**Hand-over note: flap drive for a maker of grain dryers**

The customer opens and shuts air flaps by hand and wants an electric linear actuator for each one. They need 20,000 a year, at a works cost of at most 45 euros.

**The job**
- Push and pull 900 N along the rod, with a full stroke in at most 10 s and 25% duty.
- Hold 900 N with the power off.
- The flap linkage exists. It needs 180 mm between pin centres when shut and 230 mm when open, within 2 mm.
- Each end takes a 10 mm pin and a steel tongue 6 mm thick, which reaches 14 mm past the pin's axis. The two pins are parallel.

**Where it sits**
- When shut, it lies in a recess 225 mm long, 95 mm wide and 45 mm high.
- One fitter holds it overhead, so it may weigh at most 0.9 kg.
- It works in dust and is hosed down: IP65.
- There is a wall behind the rear bracket, so the 1 m supply cable must leave toward the front.

**Electrics**
- The customer's controller has two wires, which it reverses at 24 V DC. It reads no signals, so the actuator must stop itself at both ends.
- The controller cuts off when more than 3 A flows for one second. Flaps do jam on grain, and a jam of that length must do no damage.

**Service**
- The customer's workshop wants to open the drive and close it again with a screwdriver.

**The maker**
- A builder of small drives. It cannot roll threads, and it assembles by hand with screwdrivers and small bench presses.

---

## What the flap asks of the drive

I size the drive for 1,000 N each way, a little above the 900 N asked. The jam is the harder case. For up to a second the motor may stand still at full current, and everything from fork to fork must bear the force that results.

Length is the tightest limit. Two tongues (14 mm each), the stroke (50), a nut (30) and a thrust bearing (11) already use 119 of the 180 mm.

## Folding it into 180 mm

| Choice | Alternative | Why it loses |
|---|---|---|
| Motor beside the screw | Motor in line | 119 + 73 mm of motor = 192 mm, before any gears |
| Tr10x2 screw | Tr10x3 | Needs thread friction of 0.11 to hold the load, against 0.07 |
| Three gear stages | One pair at 36.5 mm centres | For 22:1 the wheel is 70 mm across; the recess is 45 high |
| Three gear stages | Two stages of 61:13 | A 37 mm wheel leaves about 1 mm a side in a 45 mm box with 2.7 mm walls |
| Limit switches in the motor circuit | Drive into stops until the controller trips | The motor stalls for a second at every end of travel, which loads the drive with about 3 kN each time |
| D-shaped extruded tube | Round tube with a key | The key, switch channel and screw ports become extra parts or cuts, against the 45 euros |

## Screw, gears and motor

The lead angle is atan(2 / (π × 9)) = 4.0 degrees. With thread friction of 0.12, 1,000 N takes 1,000 × 4.5 mm × tan(4.0° + 7.1°) = 0.9 N m.

The gears give (31/13)² × 51/13 = 22.3:1. At an assumed gear efficiency of 85% the motor must give 0.9 / 22.3 / 0.85 = 47 mN m. A bought 36 mm brushed motor is rated at 60 mN m and 2.1 A. At 47 mN m it turns at about 4,650 rpm, so the rod moves 4,650 / 22.3 × 2 / 60 = 7 mm/s.

The largest gear is 31.4 mm across, which leaves room for screw posts in a gearbox 40 mm high.

## What a jam does

Stalled, the motor gives 140 mN m, so the rod sees about 140 / 47 × 1,000 = 3 kN. There is no clutch, so the load path must take it:

- **Bearing:** a double-row angular contact bearing, 8 x 22 x 11, carries 3.5 kN either way. At thread friction below about 0.09 a stall would exceed that, so the friction must be measured before release; if it is lower, the drive needs a stronger bearing or a motor with less stall torque.
- **Push:** the circlip bears on a groove shoulder of π/4 × (23² − 22²) = 35 mm². The clip's gap leaves 33 of it, at 91 MPa; A380 yields at about 160.
- **Pull, screw:** the M6 tail has 20 mm², so 150 MPa, where C45 yields at 340 or more.
- **Pull, cover screws:** three of the five M3 screws stand round the screw's axis. The cable entry takes the fourth corner, so the axis lies almost on the line between two of them, and each of those takes about half. That is 1,550 N / 5.0 mm² = 310 MPa, so the stainless screws are of class 70, which yields at 450 MPa; class 50 would give way at 210.
- **Nut:** about 11 turns of 28 mm² put 10 MPa on the acetal, which yields at about 65.
- **Pull, rear cover:** its floor bends between fork and screws. That stress isn't worked out yet; if it is too high, the floor must be thicker or ribbed.

## Stopping without signals

The nut carries a cam with 25 degree ramps, which presses one of two changeover switches on a board in the tube. A switch trips about 0.3 mm before its end, cuts the supply and shorts the motor through a diode, which brakes it. A second diode lets the reversed supply drive the nut away. If a switch fails, the nut meets a hard stop 2 mm further on. At the front an M4 screw in the lead screw's tip holds that stop. A stalled motor would load it to 3,000 / 8.8 mm² = 340 MPa, so it is of class 8.8, which yields at 640 MPa; the common class 4.8 yields at about the stop's own load. The 1 mm washer under its head reaches 2 mm past it; its bending is still to be calculated, and may call for a thicker one.

The board's tongue reaches into the gearbox, where all four wires are soldered. No wire crosses a moving joint. A guard keeps them off the gears.

## Keeping the hose out

| Joint | Seal | Squeeze |
|---|---|---|
| Housing to cover | 2 mm gasket in a 1.5 mm track | 25% |
| Tube, rear | 1.5 mm flat seal in a 1.2 mm gap | 20% |
| Tube, front | 1.8 mm O-ring in a 1.35 mm gap | 25% |
| Cable | Grommet wall of 1.0 mm in 0.8 mm | 20% |

A wiper closes on the rod and a stretched collar covers the motor's joint. The cover could be glued, but the workshop must open it, so it gets a gasket and sealing screws.

## Pieces, materials and processes

At 20,000 a year, dies and moulds pay for themselves against milling from solid. Zinc would cast as well as aluminium but is about 2.4 times as dense, so the mass limit speaks for aluminium.

| Piece | Material | Process and what it asks |
|---|---|---|
| Gear housing, rear cover | Aluminium A380 | Die cast with draft; faces and seats then cut |
| Guide tube | Aluminium 6063-T6 | Extruded; sawn, mouth milled, anodised |
| Push rod | Stainless 304 | Turned from drawn tube; crimped on the nut |
| Front fork | Aluminium 6061-T6 | Turned, drilled, slotted |
| Lead screw | Steel C45 | Thread cut and polished, as it cannot be rolled here; needs a relief |
| Drive nut, tip guide | Acetal | Moulded; the nut's threads are cut |
| Pinion | Steel C45 | Hobbed, hardened |
| Compound and output gears | Sintered steel | Pressed; two levels of spur teeth or hub |
| Front cap, lead guard | PA6-GF30 | Moulded, thin even walls |
| Wiper, motor collar | TPU | Moulded |
| Grommet | TPE | Moulded onto the cable |
| Gasket, rear seal | Nitrile | Pressed in a mould |
| Limit board; strip | FR4; PET film | Etched and soldered; die cut |

Bought: motor, bearing, circlip, switches, diodes (not drawn), dowel pins, shims, O-ring, cable, washers, lock nut and screws.

## Putting it together by hand

1. Press in the gear pins. Slide in the screw with its bearing and set the circlip.
2. Run on the nut, fix the tip guide, screw on the rod and crimp it.
3. Fit the rear seal, then the tube with board and strip, screwed on from the gearbox, then cap, side screws and front fork. The fork is turned until the pins are parallel, and its thread locker sets.
4. Mount the motor. Draw the cable through from inside until the grommet snaps in.
5. Solder the four wires from the open gearbox and screw the guard over them.
6. Fit and grease the gears. Lay in the gasket and close the cover, which carries no wire.

## Check against the brief

| Target | Verdict |
|---|---|
| 900 N push and pull, 25% duty | To be tested; 1,000 N takes 47 of the motor's 60 mN m |
| Stroke in 10 s | Met by calculation: 50 / 7 = about 7 s, or 8 s at thread friction of 0.15 |
| Holds 900 N unpowered | To be tested, with vibration; needs friction above 0.07 |
| Pins at 180 and 230 mm, within 2 | To be tested: nominally 180 and 230, but switch point and braking distance shift both, and turning the fork parallel adds up to 0.5 |
| 10 mm pins, 6 mm tongues reaching 14 | Met: holes 10.1, slots 6.2; the front slot's round end still leaves 6.08 at the tongue's tip |
| Recess 225 x 95 x 45 | Met: 203 x 84 x 40 over screw heads |
| 0.9 kg | Met: 0.74 kg, plus less than 0.05 kg for the cable's free length |
| Under 3 A when running | Met: 2.1 A at the motor's rating |
| Stops itself on two wires | To be tested |
| One-second jam | Missed: 4.7 A is above the switches' 3 A rating, and the model has no stronger ones. Before release a sealed changeover type rated for at least 4.7 A at 24 V DC must be found, and its room worked out: the plungers clear the rod by only 0.35 mm, so a taller type needs a wider tube, with nut and cam to suit. Then to be tested at 3 kN and 4.7 A |
| IP65 | To be tested |
| 1 m cable toward the front | Met: cut 1 m long, it leaves the gearbox's front between motor and tube |
| Opens and closes with a screwdriver | Met: the same five cross-recess screws do both, and the gasket lies unglued in its track |
| 45 euros | Not costed, so pieces and assembly must be priced before release; served by the extruded tube, the fork cast into the cover and the standard motor |

Trade-offs I accept:

- Without a clutch, a jam relies on the controller, and after it on the motor's thermal cut-out. How long the cut-out takes stays open: the motor's maker must state it, and the drive be stalled that long in a test.
- The drive is not for continuous running.
- Fully out, the rod is guided over only 40 mm, with its pin 80 mm beyond the bush. Both ends must therefore be pinned so that the load stays along the rod.

design.py (build123d, millimetres) builds the pieces and their assembly, and ends with product, the parts list, where each made piece names the folder of its shop programs. Its other words: bodies: what moves as one, the first standing still; joins: how the copies of a body hold; joints: a tree, each at 0 in the pose drawn; after: joints that move first; flexible: thin and springy; stops: copies that meet at the end of a range; couples: gears, screws, belts and cables; followers: pushed along until they touch; cables: drawn only; order: each copy with the way it comes from, and how far; show: about six seconds of the product at work; stands: false if it is held, hung or bolted down; mounted: what a wall, door or bench holds; along: threaded on before the wire is fixed; carries: the load of its use; yearly: how many are made in a year; spec: the ratings, loads, sizes and flows of such a product; harnesses: wires and cables with their ends, holds and runs, cut to length; fills: oil, gas, sand, potting or vacuum in a vessel, not drawn. Part 1 of 2:

FILE: design.py
"""Compact electric linear actuator: 24 V, 1000 N at 7 mm/s, 25% duty, 50 mm stroke, 180 mm between the pins when retracted.
A blocked rod stalls the motor at about 3 kN, which drive and housing bear until the motor's thermal cut-out opens."""
from math import acos, atan2, cos, degrees, dist, radians, sin, tan

from build123d import *

# Pieces are built about the screw's axis: z runs forward from the gearbox joint, the motor lies at -x, y is up.

STROKE, OVERRUN = 50, 2  # the switches trip and brake the motor 0.3 before each end; the hard stops lie beyond
OUT_DRAFT, IN_DRAFT, PLASTIC_DRAFT, FACE_STOCK = 1.2, 2.5, 0.7, 0.3

# Guide tube
TUBE_R, TUBE_SIDE, TUBE_FLANK, TUBE_CORNER = 14.5, 22, 7, 2
TUBE_Z, TUBE_L, TUBE_WALL = 8.5, 99.5, 1.3  # ends and wall
PORTS, PORT_D = [(18.2, 8), (18.2, -8)], 2.4  # screw ports
RAIL_X, RAIL_Y, CHANNEL_X = 15.8, 4.2, 20.2  # rails beside the switch channel
REAR_SEAL_T, REAR_SEAL_GAP = 1.5, 1.2  # free and squeezed
MOUTH_WALL, MOUTH_CORNER, MOUTH_L, MOUTH_LEAD = 1.1, 4.2, 5.2, 0.4  # milled mouth in which the cap's O-ring seals radially
WINDOW_X, WINDOW_W = (15.5, 20), 10.2  # the board's tongue passes into the gearbox
SIDE_SCREW_Z, SIDE_THREAD, SIDE_PITCH = (11.5, 100.5), 3.5, 0.6  # tapped in the tube's wall; their blunt ends pin the board and the cap
SIDE_CLEAR, PORT_CLEAR, M3_CLEAR = 3.7, 3.2, 3.4

# Gear housing
MOTOR_X, BOX_R, BOX_CORNER = -36.5, 20, 3.5
SOCKET_WALL, SOCKET_Z, PLATE_Z, RING_Z = 2.8, 25, 5, 6.5
BOX_SIDE = TUBE_SIDE + SOCKET_WALL
SPOT_D, SPOT_X = 7.5, BOX_SIDE - 0.4
SOCKET_PLAY, STOP_D, PAD_W, PAD_STOCK = 0.7, 5, 10, 0.55  # the tube stands on two stops and lies against a pad
RIB_D, RIB_PLAY, RIB_ANGLES = 2, 0.03, (130, 230)  # ribs in the socket hold the tube's round side
FLOOR_Z, WELL_Z, LAND_D = 2.5, 4.5, 32.6  # gear floor, well for the motor screws, motor land
RIM_W, TRACK_INSET, TRACK_W, TRACK_DEPTH = 3.7, 1.9, 2, 1.5  # the faced rims meet metal to metal; the gasket lies in a track
GASKET_W, GASKET_T = 1.2, 2  # squeezed by a quarter
BEARING_D, BEARING_W, BEARING_Z = 22, 11, 2.5  # double-row angular contact bearing 30/8, ISO 15
SHOULDER_Z = BEARING_Z + BEARING_W
BOSS_D, BOSS_BACK_Z, BOSS_Z, LIP_D, LIP_RELIEF = 25.6, -0.7, 16, 12.8, 0.5  # bearing boss
GROOVE_D, GROOVE_W = 23, 1.1  # DIN 472 circlip 22 x 1
POST_D, POST_Z, POST_TAP = 6.4, -7, 6.5  # posts for the cover screws; the first three stand round the screw and take its pull
POSTS = [Location((x, y), way) for x, y, way in ((14.7, 13.5, 45), (14.7, -13.5, -45), (-13.8, 13.8, 90), (-43.3, 11.8, 120), (-43.3, -11.8, -120))]
POST_HOLES = [(post.position.X, post.position.Y) for post in POSTS]

# Rear cover with its fork
BACK_Z, STEP_Z, STEP_X = -15.7, -13.7, -36
REAR_FORK_D, REAR_TIP_Z, REAR_PIN_Z, PIN_SINK_D = 26.5, -46.5, -35.5, 13.4
WALL, LEDGE_D = 2.7, POST_D + 0.4
REAR_SLOT_Z, NUT_ROOM_Z, PRONG_ROOM_Z = -21, -18.5, -27.5
PIN_HOLE, SLOT_W = 10.1, 6.2  # both forks take ISO 2341 pins of 10, and tongues of 6 that reach 14 past the pin's axis

# Cable entry under the motor and tube; the grommet is moulded onto the jacket's end, and its ears take pull and twist
ENTRY, ENTRY_D, ENTRY_SEAT_D, ENTRY_Z = (-16.6, -12.7), 6.2, 7.2, 4.5
CABLE_D, CORE_D, MOTOR_WIRE_D = 4.6, 1.55, 1.15  # cable of 2 x 0.34 mm2, motor leads of AWG22: 2.1 A rated, 4.7 A stalled
JACKET_Z, GRIP_Z, CABLE_Z = 5, 18, 70  # the cable is cut 1 m long, with ferrules on its free end; only its start is drawn
FLANGE_T, GROMMET_L, EARS_L, EARS_W, FLARE_D = 2, 16, 11, 5, 5.4

# Lead guard: a lid under the second gear and a hood over the board's tongue shut the wires off from the gears and the cover's joint
GUARD_X, GUARD_Y, GUARD_T, GUARD_INSET, GUARD_BORE, FENCE_END = -33.3, -4.9, 1, WALL + 0.5, 20, (-22.4, -10.3)
GUARD_SCREW, GUARD_TAP = (-30.2, -13.2), 5.8
HOOD_X, HOOD_Y, HOOD_Z = 7.5, 10, -6
PEG_D, COVER_PEGS = 1.8, [(18.5, 7.5), (18.5, -7.5)]  # the cover holds the hood down by two pegs; a third backs the grommet
GROMMET_PEG = ENTRY[0] - (EARS_L + FLARE_D) / 4, ENTRY[1]
DUCT_R, SADDLE_W, SADDLE_GAP = 14.8, 3.1, 2.6  # a saddle presses the wires onto the floor, between bearing boss and post

# Motor and collar
MOTOR_D, MOTOR_L, MOTOR_Z = 35.8, 73, 8.5
MOTOR_BOSS_D, MOTOR_SEAT_D, MOTOR_SHAFT_D, SHAFT_FLAT = 13, 13.1, 3.175, 2.9
MOTOR_SCREWS, MOTOR_OUTLET, OUTLET_D = [(0, 12.5), (0, -12.5)], (9.1, -8.3), 4.5  # the leads leave through the face
MOTOR_HOLES = [(MOTOR_X + x, y) for x, y in MOTOR_SCREWS]
OUTLET, OUTLET_Z = (MOTOR_X + MOTOR_OUTLET[0], MOTOR_OUTLET[1]), WELL_Z - 0.3
COLLAR_D, COLLAR_L = 38.2, 6.5

# Gear train, 22.3 : 1, greased for life; 1000 N takes 47 mN m at the motor (54 at a thread friction of 0.15)
MODULE, SHIFT, BACKLASH = 0.6, 0.3, 0.07
PINION_N, WHEEL_N, OUTPUT_N = 13, 31, 51
PINION_W, PINION_PLAY = 4.2, 0.045
WHEEL_W, COMPOUND_W, OUTPUT_W, HUB_D = 3.5, 9, 5, 12
GEAR_Z, OUTPUT_Z = (1.75, -2.6), -11.8  # fronts of the compound gears, back of the output gear
HUB_L = BEARING_Z - OUTPUT_Z - OUTPUT_W
AXLE_D, AXLE_L, AXLE_Z, AXLE_BOSS_D = 3, 20, (7.5, 4), 6.2
AXLE_SEAT, AXLE_SLIP, GEAR_BORE = 2.98, 3.03, 3.04
SHIM_T, END_PLAY = 0.5, 0.25
THRUST_Z = [(z + END_PLAY + SHIM_T, z - COMPOUND_W - END_PLAY - SHIM_T) for z in GEAR_Z]
FIRST_CENTRES, LAST_CENTRES = MODULE * (PINION_N + WHEEL_N) / 2, MODULE * (PINION_N + OUTPUT_N) / 2
AXLE_ANGLE = 199

# Lead screw and nut: Tr10 x 2, ISO 2904, greased for life
SCREW_D, LEAD, SCREW_ROOT, NUT_BORE, NUT_ROOT, FLANK_PLAY, SCREW_CHAMFER = 10, 2, 7.5, 8, 10.5, 0.2, 0.7
JOURNAL_D, FLATS, FLATS_Z, TAIL_D, TAIL_Z = 8, 6.4, BEARING_Z + 0.5, 6, -17.5
SCREW_COLLAR_D, SCREW_COLLAR_Z, RELIEF_D, RELIEF_W = 12, BOSS_Z + 1.5, 7.3, 3
NUT_Z = BOSS_Z + OVERRUN
NUT_HUB_D, NUT_HUB_L, NUT_BODY_L, NUT_FLANGE, NUT_L = 16.4, 7, 8, 2.5, 30
RUN_OUT_D, RUN_OUT_L = 12.6, 5
CAM_ANGLE, CAM_RISE, CAM_W, CAM_ROOT_X = 25, 1.5, 2.4, 8.8
CAM_RAMP = CAM_RISE / tan(radians(CAM_ANGLE))
GUIDE_D, GUIDE_L, TIP_D, TIP_TAP = 15.6, 4, 7, 9
GUIDE_Z = NUT_Z + NUT_L + STROKE + OVERRUN
TAIL_NECK_Z, THREAD_Z, TIP_Z = OUTPUT_Z + 0.5, SCREW_COLLAR_Z + RELIEF_W, GUIDE_Z + GUIDE_L + END_PLAY

# Push rod, front fork, cap and wiper
ROD_D, ROD_Z, FORK_Z = 20, NUT_Z + NUT_HUB_L + NUT_BODY_L, 123.5
ROD_L, ROD_CHAMFER = FORK_Z - ROD_Z, 0.3
ROD_BORE, ROD_THREAD, ROD_PITCH, ROD_TAP, SPIGOT_L = 16, 17, 1, 17, 12  # M17 x 1 at both ends
FORK_L, FORK_PIN, FORK_SLOT_L, FORK_CHAMFER, TIP_CHAMFER = 33, 21, 28.5, 0.6, 1
NECK_D, NECK_L, CRIMP_D = 15.6, 2, 18.8  # thread relief; the nut's is round, and the rod's end is crimped into it
CAP_Z, CAP_L, CAP_WALL, CAP_BORE = SIDE_SCREW_Z[1], 18, 1.2, 20.25
POCKET_X, POCKET_W, POCKET_L, NOTCH_D = 15.6, 4.4, 9, 8
WIPER_D, WIPER_SEAT = 23.2, 3.5
WIPER_GROOVE_D, WIPER_GROOVE_W, CAP_PLAY, TONGUE_X, TONGUE_W = 24.6, 1.5, 0.25, (13, 19.5), 7.2
CORD, CORD_GAP, PILOT_L = 1.8, 1.35, 2.4  # the O-ring on the cap's spigot, free and squeezed; the pilot centres it

# Limit board and switches
BOARD_X, BOARD_T, BOARD_W, BOARD_Z, TAB_W = 18.45, 0.8, 10.4, (HOOD_Z + 0.2, 89), 8.8
BOARD_EDGE = [(BOARD_Z[0], TAB_W / 2), (TUBE_Z, TAB_W / 2), (TUBE_Z + 1, BOARD_W / 2), (BOARD_Z[1], BOARD_W / 2)]
BOARD_OUTLINE = [(z, -y) for z, y in BOARD_EDGE] + BOARD_EDGE[::-1]
STRIP_T, STRIP_W, STRIP_Z = 0.25, 7.6, (13.8, 98.2)
SWITCH_L, SWITCH_H, SWITCH_W, SWITCH_PINS = 13.3, 6.5, 5.3, (-3.81, 0, 3.81)
PLUNGER_D, PLUNGER_AT, PLUNGER_OUT = 1.6, 1.5, 1.6
PLUNGER_PUSH, END_PUSH = 1.2, 0.65  # on the cam's crest, and at the ends of the stroke
CAM_X = BOARD_X - SWITCH_H - PLUNGER_OUT + PLUNGER_PUSH
TO_CREST = (PLUNGER_PUSH - END_PUSH) / tan(radians(CAM_ANGLE)) + PLUNGER_D / 2 * tan(radians(CAM_ANGLE / 2))
PLUNGER_Z = NUT_Z + NUT_HUB_L + CAM_RAMP - TO_CREST, ROD_Z - CAM_RAMP + STROKE + TO_CREST
SWITCH_Z = [z - PLUNGER_AT for z in PLUNGER_Z]
WIRE_PADS = [(z, y) for z in (-3.4, -0.6) for y in (2.4, -2.4)]  # in the gearbox, where the leads are soldered once the tube is on
SWITCH_HOLE, PAD_HOLE = 1.4, 1.1


def polar(r, angle, about=(0, 0)):
    return about[0] + r * cos(radians(angle)), about[1] + r * sin(radians(angle))


def bearing_of(start, end):
    return degrees(atan2(end[1] - start[1], end[0] - start[0]))


MOTOR_AT, SECOND_AXLE = (MOTOR_X, 0), polar(LAST_CENTRES, AXLE_ANGLE)
FIRST_AXLE = polar(FIRST_CENTRES, bearing_of(MOTOR_AT, SECOND_AXLE) + degrees(acos(dist(MOTOR_AT, SECOND_AXLE) / 2 / FIRST_CENTRES)), MOTOR_AT)
AXLES = [FIRST_AXLE, SECOND_AXLE]
SADDLE_ANGLE = bearing_of((0, 0), POST_HOLES[1])


def flank_y(grow, x):
    return (TUBE_R + grow) / cos(radians(TUBE_FLANK)) - x * tan(radians(TUBE_FLANK))


def tube_outline(grow=0, corner=TUBE_CORNER):
    """The guide tube's D section, grown all round."""
    r, side = TUBE_R + grow, TUBE_SIDE + grow
    top, bottom = polar(r, 90 - TUBE_FLANK), polar(r, TUBE_FLANK - 90)
    with BuildSketch() as outline:
        with BuildLine():
            ThreePointArc(top, (-r, 0), bottom)
            Polyline(bottom, (side, -flank_y(grow, side)), (side, flank_y(grow, side)), top)
        make_face()
        fillet(outline.vertices().group_by(Axis.X)[-1], corner)
    return outline.sketch


def mouth_outline(inset=0):
    return tube_outline(-MOUTH_WALL - inset, MOUTH_CORNER - inset)


def box_outline(inset=0, corner=None):
    """The gearbox: round about the motor, with 45 degree corners that run into the socket's."""
    r, side = BOX_R - inset, BOX_SIDE - inset
    knee = flank_y(SOCKET_WALL - BOX_CORNER, BOX_SIDE - BOX_CORNER) + (BOX_CORNER - inset) * tan(radians(22.5))
    shoulder = side - r + knee
    with BuildSketch() as outline:
        with BuildLine():
            ThreePointArc((MOTOR_X, r), (MOTOR_X - r, 0), (MOTOR_X, -r))
            Polyline((MOTOR_X, -r), (shoulder, -r), (side, -knee), (side, knee), (shoulder, r), (MOTOR_X, r))
        make_face()
        fillet(outline.vertices().filter_by_position(Axis.X, 0, BOX_SIDE + 1), corner or BOX_CORNER - inset)
    return outline.sketch


def band(width, inset=TRACK_INSET):
    """A strip that runs round the gearbox's rim."""
    with BuildSketch() as outline:
        add(box_outline(inset - width / 2))
        add(box_outline(inset + width / 2), mode=Mode.SUBTRACT)
    return outline.sketch


def discs(d, *places):
    with BuildSketch() as outline:
        with Locations(*places or [(0, 0)]):
            Circle(d / 2)
    return outline.sketch


def oblong(x0, x1, width, corner):
    with BuildSketch() as outline:
        with Locations(((x0 + x1) / 2, 0)):
            RectangleRounded(x1 - x0, width, corner)
    return outline.sketch


def ears(grow=0):
    return oblong(-EARS_L / 2 - grow, EARS_L / 2 + grow, EARS_W + 2 * grow, 1.5 + grow)


def webs(width, reach, places):
    """Round-ended strips that run from the cover screws toward the wall."""
    with BuildSketch() as outline:
        with Locations(*places):
            SlotCenterPoint((reach / 2, 0), (0, 0), width)
    return outline.sketch


def prism(outline, start, end, draft=0, edge=0, mode=Mode.ADD):
    """Extrudes an outline from one z to another; it narrows by the draft, and its far edge may be rounded."""
    with BuildPart() as body:
        extrude(outline, abs(end - start), taper=draft)
        if edge:
            fillet(body.edges().group_by(Axis.Z)[-1], edge)
        if end < start:
            mirror(about=Plane.XY, mode=Mode.REPLACE)
    return add(Pos(Z=start) * body.part, mode=mode)


def cross_hole(d, z, start, end):
    extrude(Plane.YZ.offset(start) * discs(d, (0, z)), end - start, mode=Mode.SUBTRACT)


def turned(*profile, mode=Mode.ADD):
    """Revolves (diameter, z) points about z."""
    with BuildSketch(Plane.XZ) as section:
        with BuildLine():
            Polyline(*[(d / 2, z) for d, z in profile], close=True)
        make_face()
    revolve(section.sketch, Axis.Z, mode=mode)


def thread_turns(inner, outer, width, start, count):
    """Turns of a right-hand 30 degree thread form; its width is taken at the pitch diameter, and grows outward if positive."""
    half = lambda d: abs(width + (d - SCREW_D + LEAD / 2) * tan(radians(15))) / 2
    with BuildPart() as turn:
        with BuildLine():
            Helix(LEAD, LEAD, inner / 2)
        with BuildSketch(Plane.XZ):
            Polygon((inner / 2, -half(inner)), (outer / 2, -half(outer)), (outer / 2, half(outer)), (inner / 2, half(inner)), align=None)
        sweep(is_frenet=True)
    add([Pos(Z=start + k * LEAD) * turn.part for k in range(count)], mode=Mode.SUBTRACT)


def gear_outline(teeth, shift):
    """20 degree involute teeth with round roots; one tooth points along x."""
    pitch, involute = MODULE * teeth / 2, lambda a: degrees(tan(a) - a)
    base, tip, root = pitch * cos(radians(20)), pitch + MODULE * (1 + shift), pitch - MODULE * (1.3 - shift)
    at_base = 90 / teeth + degrees((MODULE * shift * tan(radians(20)) - BACKLASH / 2) / pitch) + involute(radians(20))
    foot = max(base, root + 0.5 * MODULE)
    flank = [(r, at_base - involute(acos(base / r))) for r in (foot, (foot + tip) / 2, tip)]
    with BuildSketch() as outline:
        with BuildLine():
            for k in range(teeth):
                at, step = 360 * k / teeth, 360 / teeth
                rise, fall = [polar(r, at - a) for r, a in flank], [polar(r, at + a) for r, a in flank[::-1]]
                ThreePointArc(*rise)
                ThreePointArc(rise[-1], polar(tip, at), fall[0])
                ThreePointArc(*fall)
                ThreePointArc(fall[-1], polar(root, at + step / 2), polar(foot, at + step - flank[0][1]))
        make_face()
    return outline.sketch


def flatted_outline(play=0.1):
    with BuildSketch() as outline:
        Circle((JOURNAL_D + play) / 2)
        Rectangle(2 * JOURNAL_D, FLATS + play, mode=Mode.INTERSECT)
    return outline.sketch


def shaft_outline(play=0):
    with BuildSketch() as outline:
        Circle((MOTOR_SHAFT_D + play) / 2)
        with Locations((0, MOTOR_SHAFT_D - SHAFT_FLAT)):
            Rectangle(2 * MOTOR_SHAFT_D, MOTOR_SHAFT_D + play, mode=Mode.INTERSECT)
    return outline.sketch


def housing_casting():
    floor = TUBE_Z - REAR_SEAL_GAP
    with BuildPart() as socket:
        prism(discs(4 * BOX_R), 0, PLATE_Z)
        prism(tube_outline(SOCKET_WALL, BOX_CORNER), 0, SOCKET_Z, OUT_DRAFT, 0.6)
        fillet(socket.faces().filter_by(Plane.XY).sort_by(Axis.Z)[1].inner_wires()[0].edges(), 0.8)
        prism(oblong(-BOX_R, BOX_SIDE + 1, 2 * BOX_R - 2, 1), 0, SOCKET_Z, mode=Mode.INTERSECT)
        prism(box_outline(), 0, SOCKET_Z, OUT_DRAFT, mode=Mode.INTERSECT)
    with BuildPart() as casting:
        prism(box_outline(), 0, PLATE_Z, OUT_DRAFT, 0.5)
        prism(discs(2 * BOX_R, MOTOR_AT), 0, RING_Z, OUT_DRAFT, 0.5)
        add(socket.part)
        prism(discs(LAND_D, MOTOR_AT), RING_Z, MOTOR_Z, 4)
        prism(discs(7, SECOND_AXLE), FLOOR_Z, RING_Z, 4)
        prism(Pos(ENTRY) * ears(3), FLOOR_Z, RING_Z, 4)
        prism(tube_outline(SOCKET_PLAY, TUBE_CORNER + SOCKET_PLAY), SOCKET_Z, floor, 1.4, mode=Mode.SUBTRACT)
        prism(oblong(TUBE_SIDE - PAD_STOCK, BOX_SIDE - 1.2, PAD_W, 0.9), floor, SOCKET_Z - 1, 1)
        prism(discs(RIB_D, *[polar(TUBE_R + RIB_PLAY + RIB_D / 2, angle) for angle in RIB_ANGLES]), floor, SOCKET_Z - 2, 0.6)
        prism(discs(STOP_D, *PORTS), floor, TUBE_Z + 0.3, 10)
        prism(discs(BOSS_D), floor, BOSS_Z, IN_DRAFT, 1.5)
        prism(box_outline(RIM_W, 2), 0, FLOOR_Z, 6, 0.6, mode=Mode.SUBTRACT)
        prism(discs(LAND_D - 0.8, MOTOR_AT), 0, WELL_Z, IN_DRAFT, 0.4, mode=Mode.SUBTRACT)
        prism(discs(ENTRY_SEAT_D - 0.6, ENTRY), 0, ENTRY_Z - FACE_STOCK, IN_DRAFT, mode=Mode.SUBTRACT)
        prism(Pos(ENTRY) * ears(0.2), FLOOR_Z, ENTRY_Z, IN_DRAFT, mode=Mode.SUBTRACT)
        prism(discs(6, *PORTS), 0, FLOOR_Z, IN_DRAFT, mode=Mode.SUBTRACT)  # room for the tube screws' heads
        prism(band(WALL, WALL / 2), 0, -FACE_STOCK)
        prism(discs(BOSS_D + 0.6), FLOOR_Z, BOSS_BACK_Z, 3, 0.5)
        prism(webs(POST_D + 0.4, 2, POSTS), WELL_Z, 0, 2)
        prism(discs(POST_D, *POST_HOLES), 0, POST_Z - FACE_STOCK, 1.5)
        prism(discs(6.2, GUARD_SCREW), WELL_Z, BOSS_BACK_Z, 2)
        prism(Pos(Y=GUARD_Y - 1.2) * oblong(SECOND_AXLE[0], -BEARING_D / 2 + 1, 2.4, 1), WELL_Z, BOSS_BACK_Z + 0.2, 3)  # rib between the bosses
        for axle, (front, back) in zip(AXLES, THRUST_Z):
            prism(discs(AXLE_BOSS_D, axle), WELL_Z, front, 2)
        prism(discs(BEARING_D - 0.5), BOSS_BACK_Z, SHOULDER_Z - 0.3, 2, mode=Mode.SUBTRACT)
        prism(discs(18), SHOULDER_Z - 0.3, SHOULDER_Z + LIP_RELIEF, 8, mode=Mode.SUBTRACT)  # clears the inner ring
        prism(discs(LIP_D + 0.4), BOSS_Z, SHOULDER_Z, 5, mode=Mode.SUBTRACT)
        prism(discs(MOTOR_SEAT_D - 0.25, MOTOR_AT), MOTOR_Z, WELL_Z, 5, mode=Mode.SUBTRACT)
        prism(oblong(*WINDOW_X, WINDOW_W, 1), floor, FLOOR_Z, IN_DRAFT, mode=Mode.SUBTRACT)
        prism(discs(OUTLET_D + 0.3, OUTLET), MOTOR_Z, WELL_Z, 3, mode=Mode.SUBTRACT)
    return casting.part


def make_housing():
    with BuildPart() as housing:
        add(housing_casting())
        prism(band(WALL, WALL / 2), 0, -FACE_STOCK, mode=Mode.SUBTRACT)
        prism(discs(POST_D, *POST_HOLES), POST_Z, POST_Z - FACE_STOCK, mode=Mode.SUBTRACT)
        prism(band(TRACK_W), 0, TRACK_DEPTH, mode=Mode.SUBTRACT)
        prism(discs(BEARING_D), BOSS_BACK_Z, SHOULDER_Z, mode=Mode.SUBTRACT)
        prism(discs(GROOVE_D), BEARING_Z - GROOVE_W, BEARING_Z, mode=Mode.SUBTRACT)
        prism(discs(MOTOR_SEAT_D, MOTOR_AT), WELL_Z, MOTOR_Z, mode=Mode.SUBTRACT)
        prism(discs(M3_CLEAR, *MOTOR_HOLES), WELL_Z, MOTOR_Z, mode=Mode.SUBTRACT)
        prism(oblong(PORTS[0][0] - 3, TUBE_SIDE, 2 * PORTS[0][1] + 6, 3), TUBE_Z, SOCKET_Z, mode=Mode.SUBTRACT)
        prism(discs(PORT_CLEAR, *PORTS), FLOOR_Z, TUBE_Z, mode=Mode.SUBTRACT)
        prism(discs(3, *POST_HOLES), POST_Z, POST_Z + POST_TAP, mode=Mode.SUBTRACT)
        prism(discs(3, GUARD_SCREW), BOSS_BACK_Z, BOSS_BACK_Z + GUARD_TAP, mode=Mode.SUBTRACT)
        prism(discs(ENTRY_SEAT_D, ENTRY), POST_Z, ENTRY_Z, mode=Mode.SUBTRACT)
        prism(discs(ENTRY_D, ENTRY), ENTRY_Z, RING_Z, mode=Mode.SUBTRACT)
        for axle, end in zip(AXLES, (MOTOR_Z, AXLE_Z[1] + 0.3)):
            prism(discs(AXLE_SEAT, axle), POST_Z, end, mode=Mode.SUBTRACT)
        cross_hole(SIDE_CLEAR, SIDE_SCREW_Z[0], TUBE_SIDE, BOX_SIDE)
        cross_hole(SPOT_D, SIDE_SCREW_Z[0], SPOT_X, BOX_SIDE)
    return housing.part


def pin_core():
    """The slide's pin that cores the rear fork's hole."""
    with BuildPart() as core:
        extrude(Plane.YZ.offset(2 * BOX_R) * discs(PIN_HOLE + 0.4, (0, REAR_PIN_Z)), -2 * BOX_R - REAR_FORK_D / 2 - 1, taper=1.1)
    return core.part


def cover_casting():
    floor = THRUST_Z[1][1]
    with BuildPart() as room:
        prism(box_outline(WALL, 2), FACE_STOCK, floor, IN_DRAFT, 0.8)
        prism(oblong(MOTOR_X - 2 * BOX_R, STEP_X + WALL, 3 * BOX_R, 1), floor, STEP_Z + WALL, 10, mode=Mode.SUBTRACT)
        prism(discs(7, FIRST_AXLE), floor, THRUST_Z[0][1], 3, 0.3, mode=Mode.SUBTRACT)
        prism(webs(LEDGE_D, 5, POSTS), floor, POST_Z + FACE_STOCK, 3, mode=Mode.SUBTRACT)
        prism(discs(REAR_FORK_D - 6), floor, PRONG_ROOM_Z, 2.5, 1)
        prism(oblong(-5.6, 5.6, REAR_FORK_D, 1), PRONG_ROOM_Z, NUT_ROOM_Z, 3, 1.5, mode=Mode.SUBTRACT)
    with BuildPart() as casting:
        prism(box_outline(), FACE_STOCK, BACK_Z, OUT_DRAFT, 0.4)
        prism(oblong(MOTOR_X - 2 * BOX_R, STEP_X, 3 * BOX_R, 1), BACK_Z, STEP_Z, 5, mode=Mode.SUBTRACT)
        prism(webs(POST_D + 0.2, 10, POSTS[:2]), BACK_Z, STEP_Z, 7, mode=Mode.SUBTRACT)
        prism(discs(REAR_FORK_D), BACK_Z, REAR_TIP_Z, 0.9, 0.4)
        fillet(casting.faces().filter_by(Plane.XY).sort_by(Axis.Z)[1].inner_wires()[0].edges(), 1)
        prism(discs(POST_D + 0.2, POST_HOLES[2]), BACK_Z, STEP_Z, 7, mode=Mode.SUBTRACT)
        prism(discs(7, SECOND_AXLE), BACK_Z, AXLE_Z[1] - AXLE_L - 3, 3, 1)
        with BuildSketch(Plane.XZ) as slot:
            Polygon((-SLOT_W / 2 - 0.4, REAR_TIP_Z), (SLOT_W / 2 + 0.4, REAR_TIP_Z), (SLOT_W / 2, REAR_SLOT_Z), (-SLOT_W / 2, REAR_SLOT_Z), align=None)
            fillet(slot.vertices().group_by(Axis.Y)[-1], 0.6)
        extrude(amount=BOX_R, both=True, mode=Mode.SUBTRACT)
        add([room.part, pin_core()], mode=Mode.SUBTRACT)
    return casting.part


def make_cover():
    with BuildPart() as cover:
        add(cover_casting())
        split(bisect_by=Plane.XY, keep=Keep.BOTTOM)
        prism(discs(LEDGE_D, *POST_HOLES), 0, POST_Z, mode=Mode.SUBTRACT)
        prism(discs(M3_CLEAR, *POST_HOLES), POST_Z, STEP_Z, mode=Mode.SUBTRACT)
        for axle, z in zip(AXLES, AXLE_Z):
            prism(discs(AXLE_SLIP, axle), 0, z - AXLE_L - 0.4, mode=Mode.SUBTRACT)
        with Locations([Location((side * REAR_FORK_D / 2, 0, REAR_PIN_Z), (0, side * 90, 0)) for side in (1, -1)]):
            CounterSinkHole(PIN_HOLE / 2, PIN_SINK_D / 2, REAR_FORK_D / 2, 90)
    return cover.part


def make_gasket():
    with BuildPart() as gasket:
        prism(band(GASKET_W), 0, GASKET_T)
    return gasket.part


def hood(inset=0):
    """The guard's hood round the output gear's hub; with an inset, the room inside it."""
    bottom, top, roof = GUARD_INSET + inset - BOX_R, HOOD_Y - inset, HOOD_Z - BOSS_BACK_Z + inset
    with BuildPart() as body:
        prism(Pos(Y=(bottom + top) / 2) * oblong(inset - HOOD_X, BOX_SIDE - GUARD_INSET - inset, top - bottom, 1.5 - inset), 0, roof, PLASTIC_DRAFT)
        prism(discs(GUARD_BORE + 2 * inset), roof, 0, PLASTIC_DRAFT, mode=Mode.SUBTRACT)
        prism(Pos(Y=HOOD_Y) * oblong(-BOX_R, HOOD_X + inset, BOX_R, 1), roof, 0, PLASTIC_DRAFT, mode=Mode.SUBTRACT)
        fillet(body.edges().group_by(Axis.Z)[0], 0.4)
    return body.part


def make_guard():
    (fence_x, fence_y), (post_x, post_y), roof = FENCE_END, POST_HOLES[1], HOOD_Z - BOSS_BACK_Z
    notch = -post_y - HOOD_Y
    with BuildSketch() as lid:
        add(box_outline(GUARD_INSET))
        with Locations((0, GUARD_Y)):
            Rectangle(-GUARD_X, BOX_R, align=Align.MAX, mode=Mode.INTERSECT)
        add([discs(GUARD_BORE), discs(AXLE_BOSS_D, SECOND_AXLE), discs(M3_CLEAR, GUARD_SCREW)], mode=Mode.SUBTRACT)
    with BuildSketch() as fence:
        inner = GUARD_X + GUARD_T, GUARD_Y - GUARD_T
        Polygon((GUARD_X, GUARD_Y), (GUARD_X, fence_y), (inner[0], fence_y), inner, (fence_x, inner[1]), (fence_x, GUARD_Y), align=None)
        fillet(fence.vertices().sort_by_distance(inner)[0], 1)
    with BuildPart() as guard:
        prism(lid.sketch, 0, -GUARD_T)
        prism(fence.sketch, 0, WELL_Z - BOSS_BACK_Z - 0.4, PLASTIC_DRAFT)
        add(hood())
        add(hood(GUARD_T), mode=Mode.SUBTRACT)
        prism(Pos(post_x, post_y - notch) * oblong(-notch, BOX_R, 4 * notch, notch), roof, 0, PLASTIC_DRAFT, mode=Mode.SUBTRACT)  # clears the post
        prism(oblong(BOARD_X - 0.4, BOARD_X + BOARD_T + 0.4, TAB_W + 1, 0.3), roof, roof + GUARD_T, mode=Mode.SUBTRACT)  # takes the tongue's end
        prism(Rot(Z=SADDLE_ANGLE) * oblong(DUCT_R - SADDLE_W / 2, DUCT_R + SADDLE_W / 2, 1.6, 0.6), roof + GUARD_T, FLOOR_Z - SADDLE_GAP - BOSS_BACK_Z, PLASTIC_DRAFT, 0.3)
        prism(discs(PEG_D, *COVER_PEGS), roof, THRUST_Z[1][1] - BOSS_BACK_Z, PLASTIC_DRAFT)
        prism(discs(PEG_D, GROMMET_PEG), 0, ENTRY_Z - FLANGE_T - BOSS_BACK_Z, PLASTIC_DRAFT, 0.4)
    return guard.part


def make_grommet():
    flange, waist, barb = ENTRY_SEAT_D - 0.2, ENTRY_D + 0.4, ENTRY_D + 0.9
    wall, jacket = RING_Z - ENTRY_Z, JACKET_Z - ENTRY_Z
    with BuildPart() as grommet:
        turned((0, -FLANGE_T), (flange, -FLANGE_T), (flange, 0), (waist, 0), (waist, wall), (barb, wall), (ENTRY_D - 0.2, GROMMET_L), (0, GROMMET_L))
        prism(ears(), 0, -FLANGE_T)
        prism(discs(CABLE_D), jacket, GROMMET_L, mode=Mode.SUBTRACT)
        turned((0, jacket), (2 * CORE_D, jacket), (FLARE_D, -FLANGE_T), (0, -FLANGE_T), mode=Mode.SUBTRACT)  # the cores begin their bend in this flare
    return grommet.part


def tube_section():
    with BuildSketch() as room:
        add(tube_outline(-TUBE_WALL))
        with Locations((RAIL_X, 0)):
            Rectangle(TUBE_SIDE, 2 * TUBE_R, align=(Align.MIN, Align.CENTER), mode=Mode.SUBTRACT)
        add(oblong(0, CHANNEL_X, 2 * RAIL_Y, 0.4))
        add(oblong(BOARD_X - 0.2, BOARD_X + BOARD_T + 0.1, BOARD_W + 0.4, 0.4))
        fillet(room.vertices().filter_by_position(Axis.X, RAIL_X - 0.01, RAIL_X + 0.01), 0.4)
        with Locations(*PORTS):
            Circle(PORT_D / 2)
            Rectangle(PORT_D + 1, PORT_D / 2, align=(Align.MAX, Align.CENTER))
    with BuildSketch() as section:
        add(tube_outline())
        add(room.sketch, mode=Mode.SUBTRACT)
    return section.sketch


def make_tube():
    with BuildPart() as tube:
        prism(tube_section(), 0, TUBE_L)
        prism(mouth_outline(), TUBE_L, TUBE_L - MOUTH_L, mode=Mode.SUBTRACT)
        prism(mouth_outline(-MOUTH_LEAD), TUBE_L, TUBE_L - 1, 30, mode=Mode.SUBTRACT)
        for z in SIDE_SCREW_Z:
            cross_hole(SIDE_THREAD, z - TUBE_Z, CHANNEL_X, TUBE_SIDE)
    return tube.part


def make_rear_seal():
    with BuildPart() as seal:
        with BuildSketch():
            add(tube_outline())
            Circle(TUBE_R - TUBE_WALL, mode=Mode.SUBTRACT)
            add([discs(STOP_D + 0.1, *PORTS), oblong(TUBE_SIDE - PAD_STOCK - 0.1, BOX_SIDE, PAD_W + 0.4, 0.3), oblong(*WINDOW_X, TAB_W + 0.3, 0.5)], mode=Mode.SUBTRACT)
        extrude(amount=REAR_SEAL_T)
    return seal.part


def make_front_seal():
    path = mouth_outline(CORD_GAP / 2).wire()
    with BuildPart() as seal:
        with BuildSketch(Plane(path @ 0, z_dir=path % 0)):
            Circle(CORD / 2)
        sweep(path=path)
    return seal.part


def cap_pockets():
    with BuildPart() as pockets:
        prism(oblong(POCKET_X, 2 * TUBE_SIDE, POCKET_W + 0.2, 0.3), CAP_L, CAP_L - POCKET_L, PLASTIC_DRAFT)
        prism(discs(2.4, (POCKET_X + 1.4, 0)), CAP_L - POCKET_L, 3.5, PLASTIC_DRAFT)  # cores out the tongue
    return pockets.part


def cap_envelope():
    with BuildPart() as envelope:
        prism(tube_outline(CAP_WALL, TUBE_CORNER + 1), 0, CAP_L, PLASTIC_DRAFT, 0.6)
        add(cap_pockets(), mode=Mode.SUBTRACT)
        prism(discs(WIPER_D), CAP_L, CAP_L - WIPER_SEAT, mode=Mode.SUBTRACT)
    return envelope.part


def spigot_wells(hub_d, inset=0):
    """Core out the cap's corners on either side of its tongue."""
    with BuildSketch() as wells:
        add(mouth_outline(CORD_GAP + 1.2 + inset))
        add([discs(hub_d), oblong(0, TUBE_SIDE, TONGUE_W + 2 * inset, 0.5)], mode=Mode.SUBTRACT)
        fillet(wells.vertices().filter_by_position(Axis.X, 0, TONGUE_X[0] + 1), 0.5)
    return wells.sketch


def cap_moulding():
    shoulder, deck = TUBE_Z + TUBE_L - CAP_Z, CAP_L - 2.5
    spigot = shoulder - MOUTH_L + 0.2
    with BuildSketch() as coring:  # leaves four pads that seat on the tube's end
        add(tube_outline(CAP_PLAY - 0.15, TUBE_CORNER + CAP_PLAY))
        add(mouth_outline(-0.05), mode=Mode.SUBTRACT)
        add([oblong(0, 2 * TUBE_SIDE, TONGUE_W, 0.5), oblong(-TUBE_SIDE, 0, 2, 0.5), oblong(0, 2, 3 * TUBE_R, 0.5)], mode=Mode.SUBTRACT)
    with BuildPart() as cap:
        add(cap_envelope())
        prism(tube_outline(CAP_PLAY, TUBE_CORNER + CAP_PLAY), 0, shoulder, PLASTIC_DRAFT, mode=Mode.SUBTRACT)
        prism(coring.sketch, shoulder, deck, PLASTIC_DRAFT, mode=Mode.SUBTRACT)
        prism(mouth_outline(0.05), shoulder, shoulder - PILOT_L, PLASTIC_DRAFT)  # pilot
        prism(mouth_outline(CORD_GAP), shoulder - PILOT_L, spigot, PLASTIC_DRAFT)  # the O-ring's seat
        prism(oblong(*TONGUE_X, TONGUE_W, 0.5), spigot, -NOTCH_D / 2, 0.5)  # tongue for the side screw
        prism(spigot_wells(CAP_BORE + 3), spigot, CAP_L - WIPER_SEAT - 2, PLASTIC_DRAFT, mode=Mode.SUBTRACT)
        prism(spigot_wells(WIPER_GROOVE_D + 2.4, 0.2), spigot, deck, PLASTIC_DRAFT, mode=Mode.SUBTRACT)
        add(cap_pockets(), mode=Mode.SUBTRACT)
        prism(discs(CAP_BORE + 0.25), spigot, CAP_L - WIPER_SEAT, 0.6, mode=Mode.SUBTRACT)  # guides the rod
        cross_hole(NOTCH_D, 0, TUBE_SIDE, BOX_SIDE)
        cross_hole(SIDE_THREAD + 0.1, 0, TONGUE_X[0], TUBE_SIDE)
    return cap.part


def make_cap():
    with BuildPart() as cap:
        add(cap_moulding())
        prism(discs(WIPER_GROOVE_D), CAP_L - WIPER_SEAT, CAP_L - WIPER_SEAT + WIPER_GROOVE_W, mode=Mode.SUBTRACT)
    return cap.part


def make_wiper():
    heel, seat, lip, bead = ROD_D + 0.6, WIPER_D + 0.5, ROD_D - 0.8, WIPER_GROOVE_D - 0.1
    with BuildPart() as wiper:
        turned((heel, 0), (bead, 0), (bead, WIPER_GROOVE_W - 0.1), (seat, WIPER_GROOVE_W - 0.1), (seat, WIPER_SEAT - 0.2), (ROD_D + 2.2, WIPER_SEAT),
               (ROD_D + 1.3, WIPER_SEAT + 1.2), (lip, WIPER_SEAT + 1.2), (lip, WIPER_SEAT + 0.6), (heel, 2))
    return wiper.part


def make_collar():
    lip, grip = MOTOR_Z - RING_Z + 0.4, MOTOR_D - 0.8
    with BuildPart() as collar:
        turned((LAND_D + 0.2, 0), (COLLAR_D, 0), (COLLAR_D - 0.15, COLLAR_L), (grip + 0.1, COLLAR_L), (grip, lip), (LAND_D + 0.2, lip))
        fillet(collar.edges().group_by(Axis.Z)[-1].sort_by(SortBy.RADIUS)[-1], 0.4)
    return collar.part


def rod_blank():
    with BuildPart() as rod:
        prism(discs(ROD_D), 0, ROD_L)
        Hole(ROD_BORE / 2)
        prism(discs(ROD_THREAD), 0, ROD_TAP, mode=Mode.SUBTRACT)
        prism(discs(ROD_THREAD), ROD_L, ROD_L - ROD_TAP, mode=Mode.SUBTRACT)
        chamfer(rod.edges().filter_by(GeomType.CIRCLE).group_by(SortBy.RADIUS)[-1], ROD_CHAMFER)
    return rod.part


def neck_bead():
    """Fills the nut's round thread relief, from the shoulder at z = 0."""
    crest = NECK_D / 2 + NECK_L / 2
    with BuildPart() as bead:
        with BuildSketch(Plane.XZ):
            with BuildLine():
                ThreePointArc((crest, NECK_L), (NECK_D / 2, NECK_L / 2), (crest, 0))
                Polyline((crest, 0), (CRIMP_D / 2, 0), (ROD_D / 2, NECK_L), (crest, NECK_L))
            make_face()
        revolve(axis=Axis.Z)
    return bead.part


def make_rod():
    with BuildPart() as rod:
        add(rod_blank())
        prism(discs(ROD_D), 0, NECK_L, mode=Mode.SUBTRACT)
        add(neck_bead())
    return rod.part


def make_fork():
    with BuildPart() as fork:
        turned((0, -SPIGOT_L), (NECK_D, -SPIGOT_L), (ROD_THREAD, 0.7 - SPIGOT_L), (ROD_THREAD, -NECK_L), (NECK_D, -NECK_L), (NECK_D, 0), (ROD_D, 0), (ROD_D, FORK_L), (0, FORK_L))
        for end, size in ((0, FORK_CHAMFER), (-1, TIP_CHAMFER)):
            chamfer(fork.edges().filter_by(GeomType.CIRCLE).group_by(SortBy.RADIUS)[-1].sort_by(Axis.Z)[end], size)
        with BuildSketch(Plane.XZ):
            with Locations((0, FORK_L)):
                SlotOverall(2 * FORK_SLOT_L, SLOT_W, rotation=90)
                RegularPolygon(SLOT_W / 2 + TIP_CHAMFER, 4)
        extrude(amount=ROD_D, both=True, mode=Mode.SUBTRACT)
        cross_hole(PIN_HOLE, FORK_PIN, -ROD_D, ROD_D)
    return fork.part


def make_lead_screw():
    with BuildPart() as screw:
        prism(discs(SCREW_D), THREAD_Z, GUIDE_Z)
        chamfer(screw.edges().group_by(Axis.Z)[-1], SCREW_CHAMFER)
        thread_turns(SCREW_ROOT, SCREW_D + 0.4, LEAD / 2, THREAD_Z - LEAD / 2, round((GUIDE_Z - THREAD_Z) / LEAD) + 2)
        turned((0, TAIL_Z), (TAIL_D - 1.4, TAIL_Z), (TAIL_D, TAIL_Z + 0.7), (TAIL_D, TAIL_NECK_Z),
               (JOURNAL_D - 0.6, TAIL_NECK_Z), (JOURNAL_D, TAIL_NECK_Z + 0.3), (JOURNAL_D, SHOULDER_Z),
               (SCREW_COLLAR_D, SHOULDER_Z), (SCREW_COLLAR_D, SCREW_COLLAR_Z), (RELIEF_D, SCREW_COLLAR_Z), (RELIEF_D, THREAD_Z), (0, THREAD_Z))
        prism(discs(TIP_D), GUIDE_Z, TIP_Z)
        prism(discs(4), TIP_Z, TIP_Z - TIP_TAP, mode=Mode.SUBTRACT)
        with Locations((0, FLATS / 2 + 1, FLATS_Z), (0, -FLATS / 2 - 1, FLATS_Z)):
            Box(JOURNAL_D, 2, FLATS_Z - TAIL_NECK_Z, align=(Align.CENTER, Align.CENTER, Align.MAX), mode=Mode.SUBTRACT)
    return screw.part


def nut_outline(inset=0):
    """Keyed by the tube's flanks; the notch passes the switches."""
    with BuildSketch() as outline:
        add(tube_outline(-TUBE_WALL - 0.2 - inset, 0.5))
        with Locations((RAIL_X - 0.4 - inset, 0)):
            Rectangle(TUBE_SIDE, 2 * TUBE_R, align=(Align.MIN, Align.CENTER), mode=Mode.SUBTRACT)
        add(oblong(CAM_ROOT_X - inset, TUBE_SIDE, SWITCH_W + 1.6 + 2 * inset, 0.5 + inset), mode=Mode.SUBTRACT)
        fillet(outline.vertices().group_by(Axis.X)[-1], 0.6)
    return outline.sketch


def nut_moulding():
    front, middle = NUT_HUB_L + NUT_BODY_L, NUT_HUB_L + NUT_BODY_L / 2
    with BuildPart() as moulding:
        prism(nut_outline(), NUT_HUB_L, front)
        prism(nut_outline(1.8), NUT_HUB_L, front - NUT_FLANGE, 0.5, mode=Mode.SUBTRACT)
        prism(discs(NUT_HUB_D), front - NUT_FLANGE, 0, 0.5)
        prism(discs(ROD_THREAD + 0.5), front, NUT_L, 0.5)
        prism(discs(RUN_OUT_D), 0, RUN_OUT_L, PLASTIC_DRAFT, mode=Mode.SUBTRACT)
        prism(discs(NUT_BORE - 0.2), RUN_OUT_L, middle, 0.5, mode=Mode.SUBTRACT)
        prism(discs(NUT_BORE - 0.2), NUT_L, middle, 0.5, mode=Mode.SUBTRACT)
        for z, way in ((RUN_OUT_L, 1), (NUT_L, -1)):
            prism(discs(NUT_ROOT + 0.5), z, z + way * LEAD, 45, mode=Mode.SUBTRACT)
        with BuildSketch(Plane.XZ):
            foot = CAM_X - CAM_RISE
            Polygon((CAM_ROOT_X, NUT_HUB_L), (foot, NUT_HUB_L), (CAM_X, NUT_HUB_L + CAM_RAMP), (CAM_X, front - CAM_RAMP), (foot, front), (CAM_ROOT_X, front), align=None)
        extrude(amount=CAM_W / 2, both=True)
    return moulding.part


def make_nut():
    front = NUT_HUB_L + NUT_BODY_L
    with BuildPart() as nut:
        add(nut_moulding())
        turned((ROD_D, front + NECK_L / 2), (ROD_THREAD, front + NECK_L / 2), (ROD_THREAD, NUT_L - 0.7), (NECK_D, NUT_L), (ROD_D, NUT_L), mode=Mode.SUBTRACT)
        add(Pos(Z=front) * neck_bead(), mode=Mode.SUBTRACT)
        prism(discs(NUT_BORE), 0, NUT_L, mode=Mode.SUBTRACT)
        thread_turns(NUT_BORE - 0.4, NUT_ROOT, -LEAD / 2 - FLANK_PLAY, THREAD_Z - NUT_Z, NUT_L // LEAD + 1)
    return nut.part


def make_tip_guide():
    with BuildPart() as guide:
        turned((TIP_D + 0.1, 0), (GUIDE_D, 0), (GUIDE_D - 0.1, GUIDE_L - 0.6), (GUIDE_D - 1.3, GUIDE_L), (TIP_D + 0.1, GUIDE_L))
    return guide.part


def make_pinion():
    with BuildPart() as pinion:
        prism(gear_outline(PINION_N, SHIFT), 0, PINION_W)
        prism(shaft_outline(PINION_PLAY), 0, PINION_W, mode=Mode.SUBTRACT)
    return pinion.part


def make_compound_gear():
    with BuildPart() as gear:
        prism(gear_outline(PINION_N, SHIFT), 0, COMPOUND_W - WHEEL_W)
        prism(gear_outline(WHEEL_N, -SHIFT), COMPOUND_W - WHEEL_W, COMPOUND_W)
        Hole(GEAR_BORE / 2)
    return gear.part


def make_output_gear():
    with BuildPart() as gear:
        prism(discs(HUB_D), 0, HUB_L)
        prism(gear_outline(OUTPUT_N, -SHIFT), HUB_L, HUB_L + OUTPUT_W)
        fillet(gear.faces().filter_by(Plane.XY).sort_by(Axis.Z)[1].inner_wires()[0].edges(), 0.8)
        prism(flatted_outline(), 0, HUB_L + OUTPUT_W, mode=Mode.SUBTRACT)
    return gear.part


def make_board():
    with BuildPart() as board:
        with BuildSketch():
            Polygon(*BOARD_OUTLINE, align=None)
            add(discs(SIDE_CLEAR, (SIDE_SCREW_Z[0], 0)), mode=Mode.SUBTRACT)
            add(discs(SWITCH_HOLE, *[(z + pin, 0) for z in SWITCH_Z for pin in SWITCH_PINS]), mode=Mode.SUBTRACT)
            add(discs(PAD_HOLE, *WIRE_PADS), mode=Mode.SUBTRACT)
        extrude(amount=BOARD_T)
    return board.part


def make_strip():
    with BuildPart() as strip:
        prism(oblong(*STRIP_Z, STRIP_W, 1), 0, STRIP_T)
    return strip.part


def make_switch():
    with BuildPart() as switch:
        prism(oblong(-SWITCH_L / 2, SWITCH_L / 2, SWITCH_W, 0.3), 0, SWITCH_H)
        prism(discs(PLUNGER_D + 0.1, (PLUNGER_AT, 0)), SWITCH_H, SWITCH_H - 3, mode=Mode.SUBTRACT)
        for x in SWITCH_PINS:
            prism(oblong(x - 0.25, x + 0.25, 1.2, 0.1), 0, -BOARD_T - 0.5)
    return switch.part


def make_plunger():
    with BuildPart() as plunger:
        prism(discs(PLUNGER_D), -1.2, PLUNGER_OUT, edge=PLUNGER_D / 2 - 0.02)
    return plunger.part


def make_motor():
    with BuildPart() as motor:
        prism(discs(MOTOR_D), 0, MOTOR_L - 3.5, edge=0.15)
        prism(discs(MOTOR_D), MOTOR_L - 3.5, MOTOR_L, edge=0.4)
        prism(discs(10.5), MOTOR_L, MOTOR_L + 1.8, edge=0.4)
        prism(discs(MOTOR_BOSS_D), 0, WELL_Z - MOTOR_Z)
        prism(discs(MOTOR_SHAFT_D + 0.04), WELL_Z - MOTOR_Z, 10, mode=Mode.SUBTRACT)
        prism(discs(3, *MOTOR_SCREWS), 0, 6, mode=Mode.SUBTRACT)
        prism(discs(OUTLET_D - 0.5, MOTOR_OUTLET), 0, OUTLET_Z - MOTOR_Z)
    return motor.part


def make_motor_shaft():
    with BuildPart() as shaft:
        prism(shaft_outline(), 0, PINION_W)
        prism(discs(MOTOR_SHAFT_D), PINION_W, 20)
    return shaft.part


def make_pin(d, length):
    with BuildPart() as pin:
        prism(discs(d), 0, length)
        chamfer(pin.edges().filter_by(GeomType.CIRCLE), 0.2)
    return pin.part


def make_ring(bore, d, width):
    with BuildPart() as ring:
        turned((bore, 0), (d, 0), (d, width), (bore, width))
    return ring.part


def make_outer_ring():
    with BuildPart() as ring:
        turned((17.4, 0), (BEARING_D, 0), (BEARING_D, BEARING_W), (17.4, BEARING_W), (17.4, BEARING_W - 0.3), (12.6, BEARING_W - 0.3), (12.6, 0.3), (17.4, 0.3))
    return ring.part


def make_circlip():
    with BuildPart() as clip:
        with BuildSketch():
            Circle(GROOVE_D / 2)
            with Locations((0, -0.5)):
                Circle(9.5, mode=Mode.SUBTRACT)
            with Locations((4.4, -8.2), (-4.4, -8.2)):
                Circle(2)
                Circle(1, mode=Mode.SUBTRACT)
            Rectangle(5.1, GROOVE_D, align=(Align.CENTER, Align.MAX), mode=Mode.SUBTRACT)
        extrude(amount=1)
    return clip.part


def make_screw(d, length, head_d, head_h, point=0):
    """A pan head screw with a cross recess; a tapping screw has a point."""
    tip = (0.2 * d, point) if point else (0.76 * d, 0.12 * d)
    with BuildPart() as screw:
        turned((0, -length), (tip[0], -length), (d, tip[1] - length), (d, 0), (0, 0))
        prism(discs(head_d), 0, head_h, edge=0.58 * head_h)
        for x, y in ((0.3 * head_d, 0.13 * d), (0.13 * d, 0.3 * head_d)):
            prism(oblong(-x, x, 2 * y, 0.3), head_h, 0.4 * head_h, 8, mode=Mode.SUBTRACT)
    return screw.part


def make_lock_nut():
    with BuildPart() as nut:
        with BuildSketch():
            RegularPolygon(5, 6, major_radius=False)
        extrude(amount=3)
        Hole(TAIL_D / 2)
    return nut.part


def in_mesh(angle, centre, teeth, other, other_teeth):
    """The angle at which a gear meshes with one that stands at the given angle."""
    line = bearing_of(centre, other)
    return line + 180 + (180 + (line - angle) * teeth) / other_teeth


SECOND_TURN = in_mesh(0, (0, 0), OUTPUT_N, SECOND_AXLE, PINION_N)
FIRST_TURN = in_mesh(SECOND_TURN, SECOND_AXLE, WHEEL_N, FIRST_AXLE, PINION_N)
PINION_TURN = in_mesh(FIRST_TURN, FIRST_AXLE, WHEEL_N, MOTOR_AT, PINION_N)
PINION_Z = GEAR_Z[0] - WHEEL_W - 0.2
BACKWARD, SIDEWAYS, INWARD = (180, 0, 0), (0, 90, 0), (0, -90, 0)


def at(z, place=(0, 0), turn=(0, 0, 0)):
    return Pos(Z=BOX_R) * Rot(X=90) * Location((*place, z), turn)

if __name__ == "__main__":
    compound_gear, switch, plunger = make_compound_gear(), make_switch(), make_plunger()
    side_screw = make_screw(SIDE_THREAD, 6, 7, 2.6)
    assembly = Compound(children=[
        at(0) * make_housing(),  # Gear housing-1
        at(0) * make_cover(),  # Rear cover-1
        at((TRACK_DEPTH - GASKET_T) / 2) * make_gasket(),  # Gasket-1
        at(TUBE_Z) * make_tube(),  # Guide tube-1
        at(TUBE_Z - (REAR_SEAL_GAP + REAR_SEAL_T) / 2) * make_rear_seal(),  # Rear seal-1
        at(TUBE_Z + TUBE_L - (PILOT_L + MOUTH_L) / 2) * make_front_seal(),  # Front seal-1
        at(CAP_Z) * make_cap(),  # Front cap-1
        at(CAP_Z + CAP_L - WIPER_SEAT) * make_wiper(),  # Wiper-1
        at(ROD_Z) * make_rod(),  # Push rod-1
        at(FORK_Z) * make_fork(),  # Front fork-1
        at(0) * make_lead_screw(),  # Lead screw-1
        at(NUT_Z) * make_nut(),  # Drive nut-1
        at(GUIDE_Z) * make_tip_guide(),  # Tip guide-1
        at(TIP_Z) * make_ring(4.3, 12, 1),  # Tip washer-1
        at(TIP_Z + 1) * make_screw(4, 8, 8, 3.1),  # Tip screw-1
        at(BEARING_Z) * make_ring(JOURNAL_D, 12.5, BEARING_W),  # Bearing inner ring-1
        at(BEARING_Z) * make_outer_ring(),  # Bearing outer ring-1
        at(BEARING_Z - 1) * make_circlip(),  # Circlip-1
        at(BEARING_Z, turn=BACKWARD) * make_output_gear(),  # Output gear-1
        at(OUTPUT_Z - 1.6) * make_ring(6.4, 12, 1.6),  # Gear washer-1
        at(OUTPUT_Z - 1.6, turn=BACKWARD) * make_lock_nut(),  # Lock nut-1
        *[at(z - COMPOUND_W, axle, (0, 0, turn)) * compound_gear for z, axle, turn in zip(GEAR_Z, AXLES, (FIRST_TURN, SECOND_TURN))],  # Compound gear
        *[at(z - AXLE_L, axle) * make_pin(AXLE_D, AXLE_L) for z, axle in zip(AXLE_Z, AXLES)],  # Gear pin
        *[at(z, axle) * make_ring(3.05, 6, SHIM_T) for axle, (front, back) in zip(AXLES, THRUST_Z) for z in (front - SHIM_T, back)],  # Thrust washer
        at(MOTOR_Z, MOTOR_AT) * make_motor(),  # Motor-1
        at(PINION_Z, MOTOR_AT, (0, 0, PINION_TURN)) * make_motor_shaft(),  # Motor shaft-1
        at(PINION_Z, MOTOR_AT, (0, 0, PINION_TURN)) * make_pinion(),  # Pinion-1
        at(RING_Z, MOTOR_AT) * make_collar(),  # Motor collar-1
        at(0, (BOARD_X + BOARD_T, 0), INWARD) * make_board(),  # Limit board-1
        at(0, (CHANNEL_X, 0), INWARD) * make_strip(),  # Insulating strip-1
        *[at(z, (BOARD_X, 0), INWARD) * switch for z in SWITCH_Z],  # Limit switch
        *[at(z, (BOARD_X - SWITCH_H + push, 0), INWARD) * plunger for z, push in zip(PLUNGER_Z, (END_PUSH, 0))],  # Switch plunger
        *[at(z, (x, 0), SIDEWAYS) * side_screw for z, x in zip(SIDE_SCREW_Z, (SPOT_X, TUBE_SIDE))],  # Side screw
        *[at(FLOOR_Z, port, BACKWARD) * make_screw(2.9, 16, 5.5, 2.4, 2.3) for port in PORTS],  # Tube screw
        *[at(WELL_Z, hole, BACKWARD) * make_screw(3, 8, 5.6, 2.4) for hole in MOTOR_HOLES],  # Motor screw
        *[at(STEP_Z, hole, BACKWARD) * make_screw(3, 12, 5.6, 2.4) for hole in POST_HOLES],  # Cover screw
        at(ENTRY_Z, ENTRY) * make_grommet(),  # Cable grommet-1
        at(BOSS_BACK_Z) * make_guard(),  # Lead guard-1
        at(BOSS_BACK_Z - GUARD_T, GUARD_SCREW, BACKWARD) * make_screw(3, 6, 5.6, 2.4),  # Guard screw-1
    ])


def spot(x, y, z):
    return [x, -z, BOX_R + y]


def thread(male, d, pitch, start, end):
    return {"male": male, "d": d, "pitch": pitch, "from": [0, 0, start], "to": [0, 0, end]}


def in_duct(angle, z):
    return spot(*polar(DUCT_R, angle), z)


def along_duct(angle):
    x, y = polar(1, angle + 90)
    return [x, 0, y]


def put(way, travel, *copies, **more):
    return {"put": list(copies), "from": way, "travel": travel, **more}


def copies(name, count):
    return [f"{name}-{k + 1}" for k in range(count)]


FRONT, REAR, SIDE, DOWN, AXIS = [0, -1, 0], [0, 1, 0], [1, 0, 0], [0, 0, -1], spot(0, 0, 0)
MOTOR_DEGREES = 360 / LEAD * (WHEEL_N / PINION_N) ** 2 * OUTPUT_N / PINION_N  # for each mm of travel
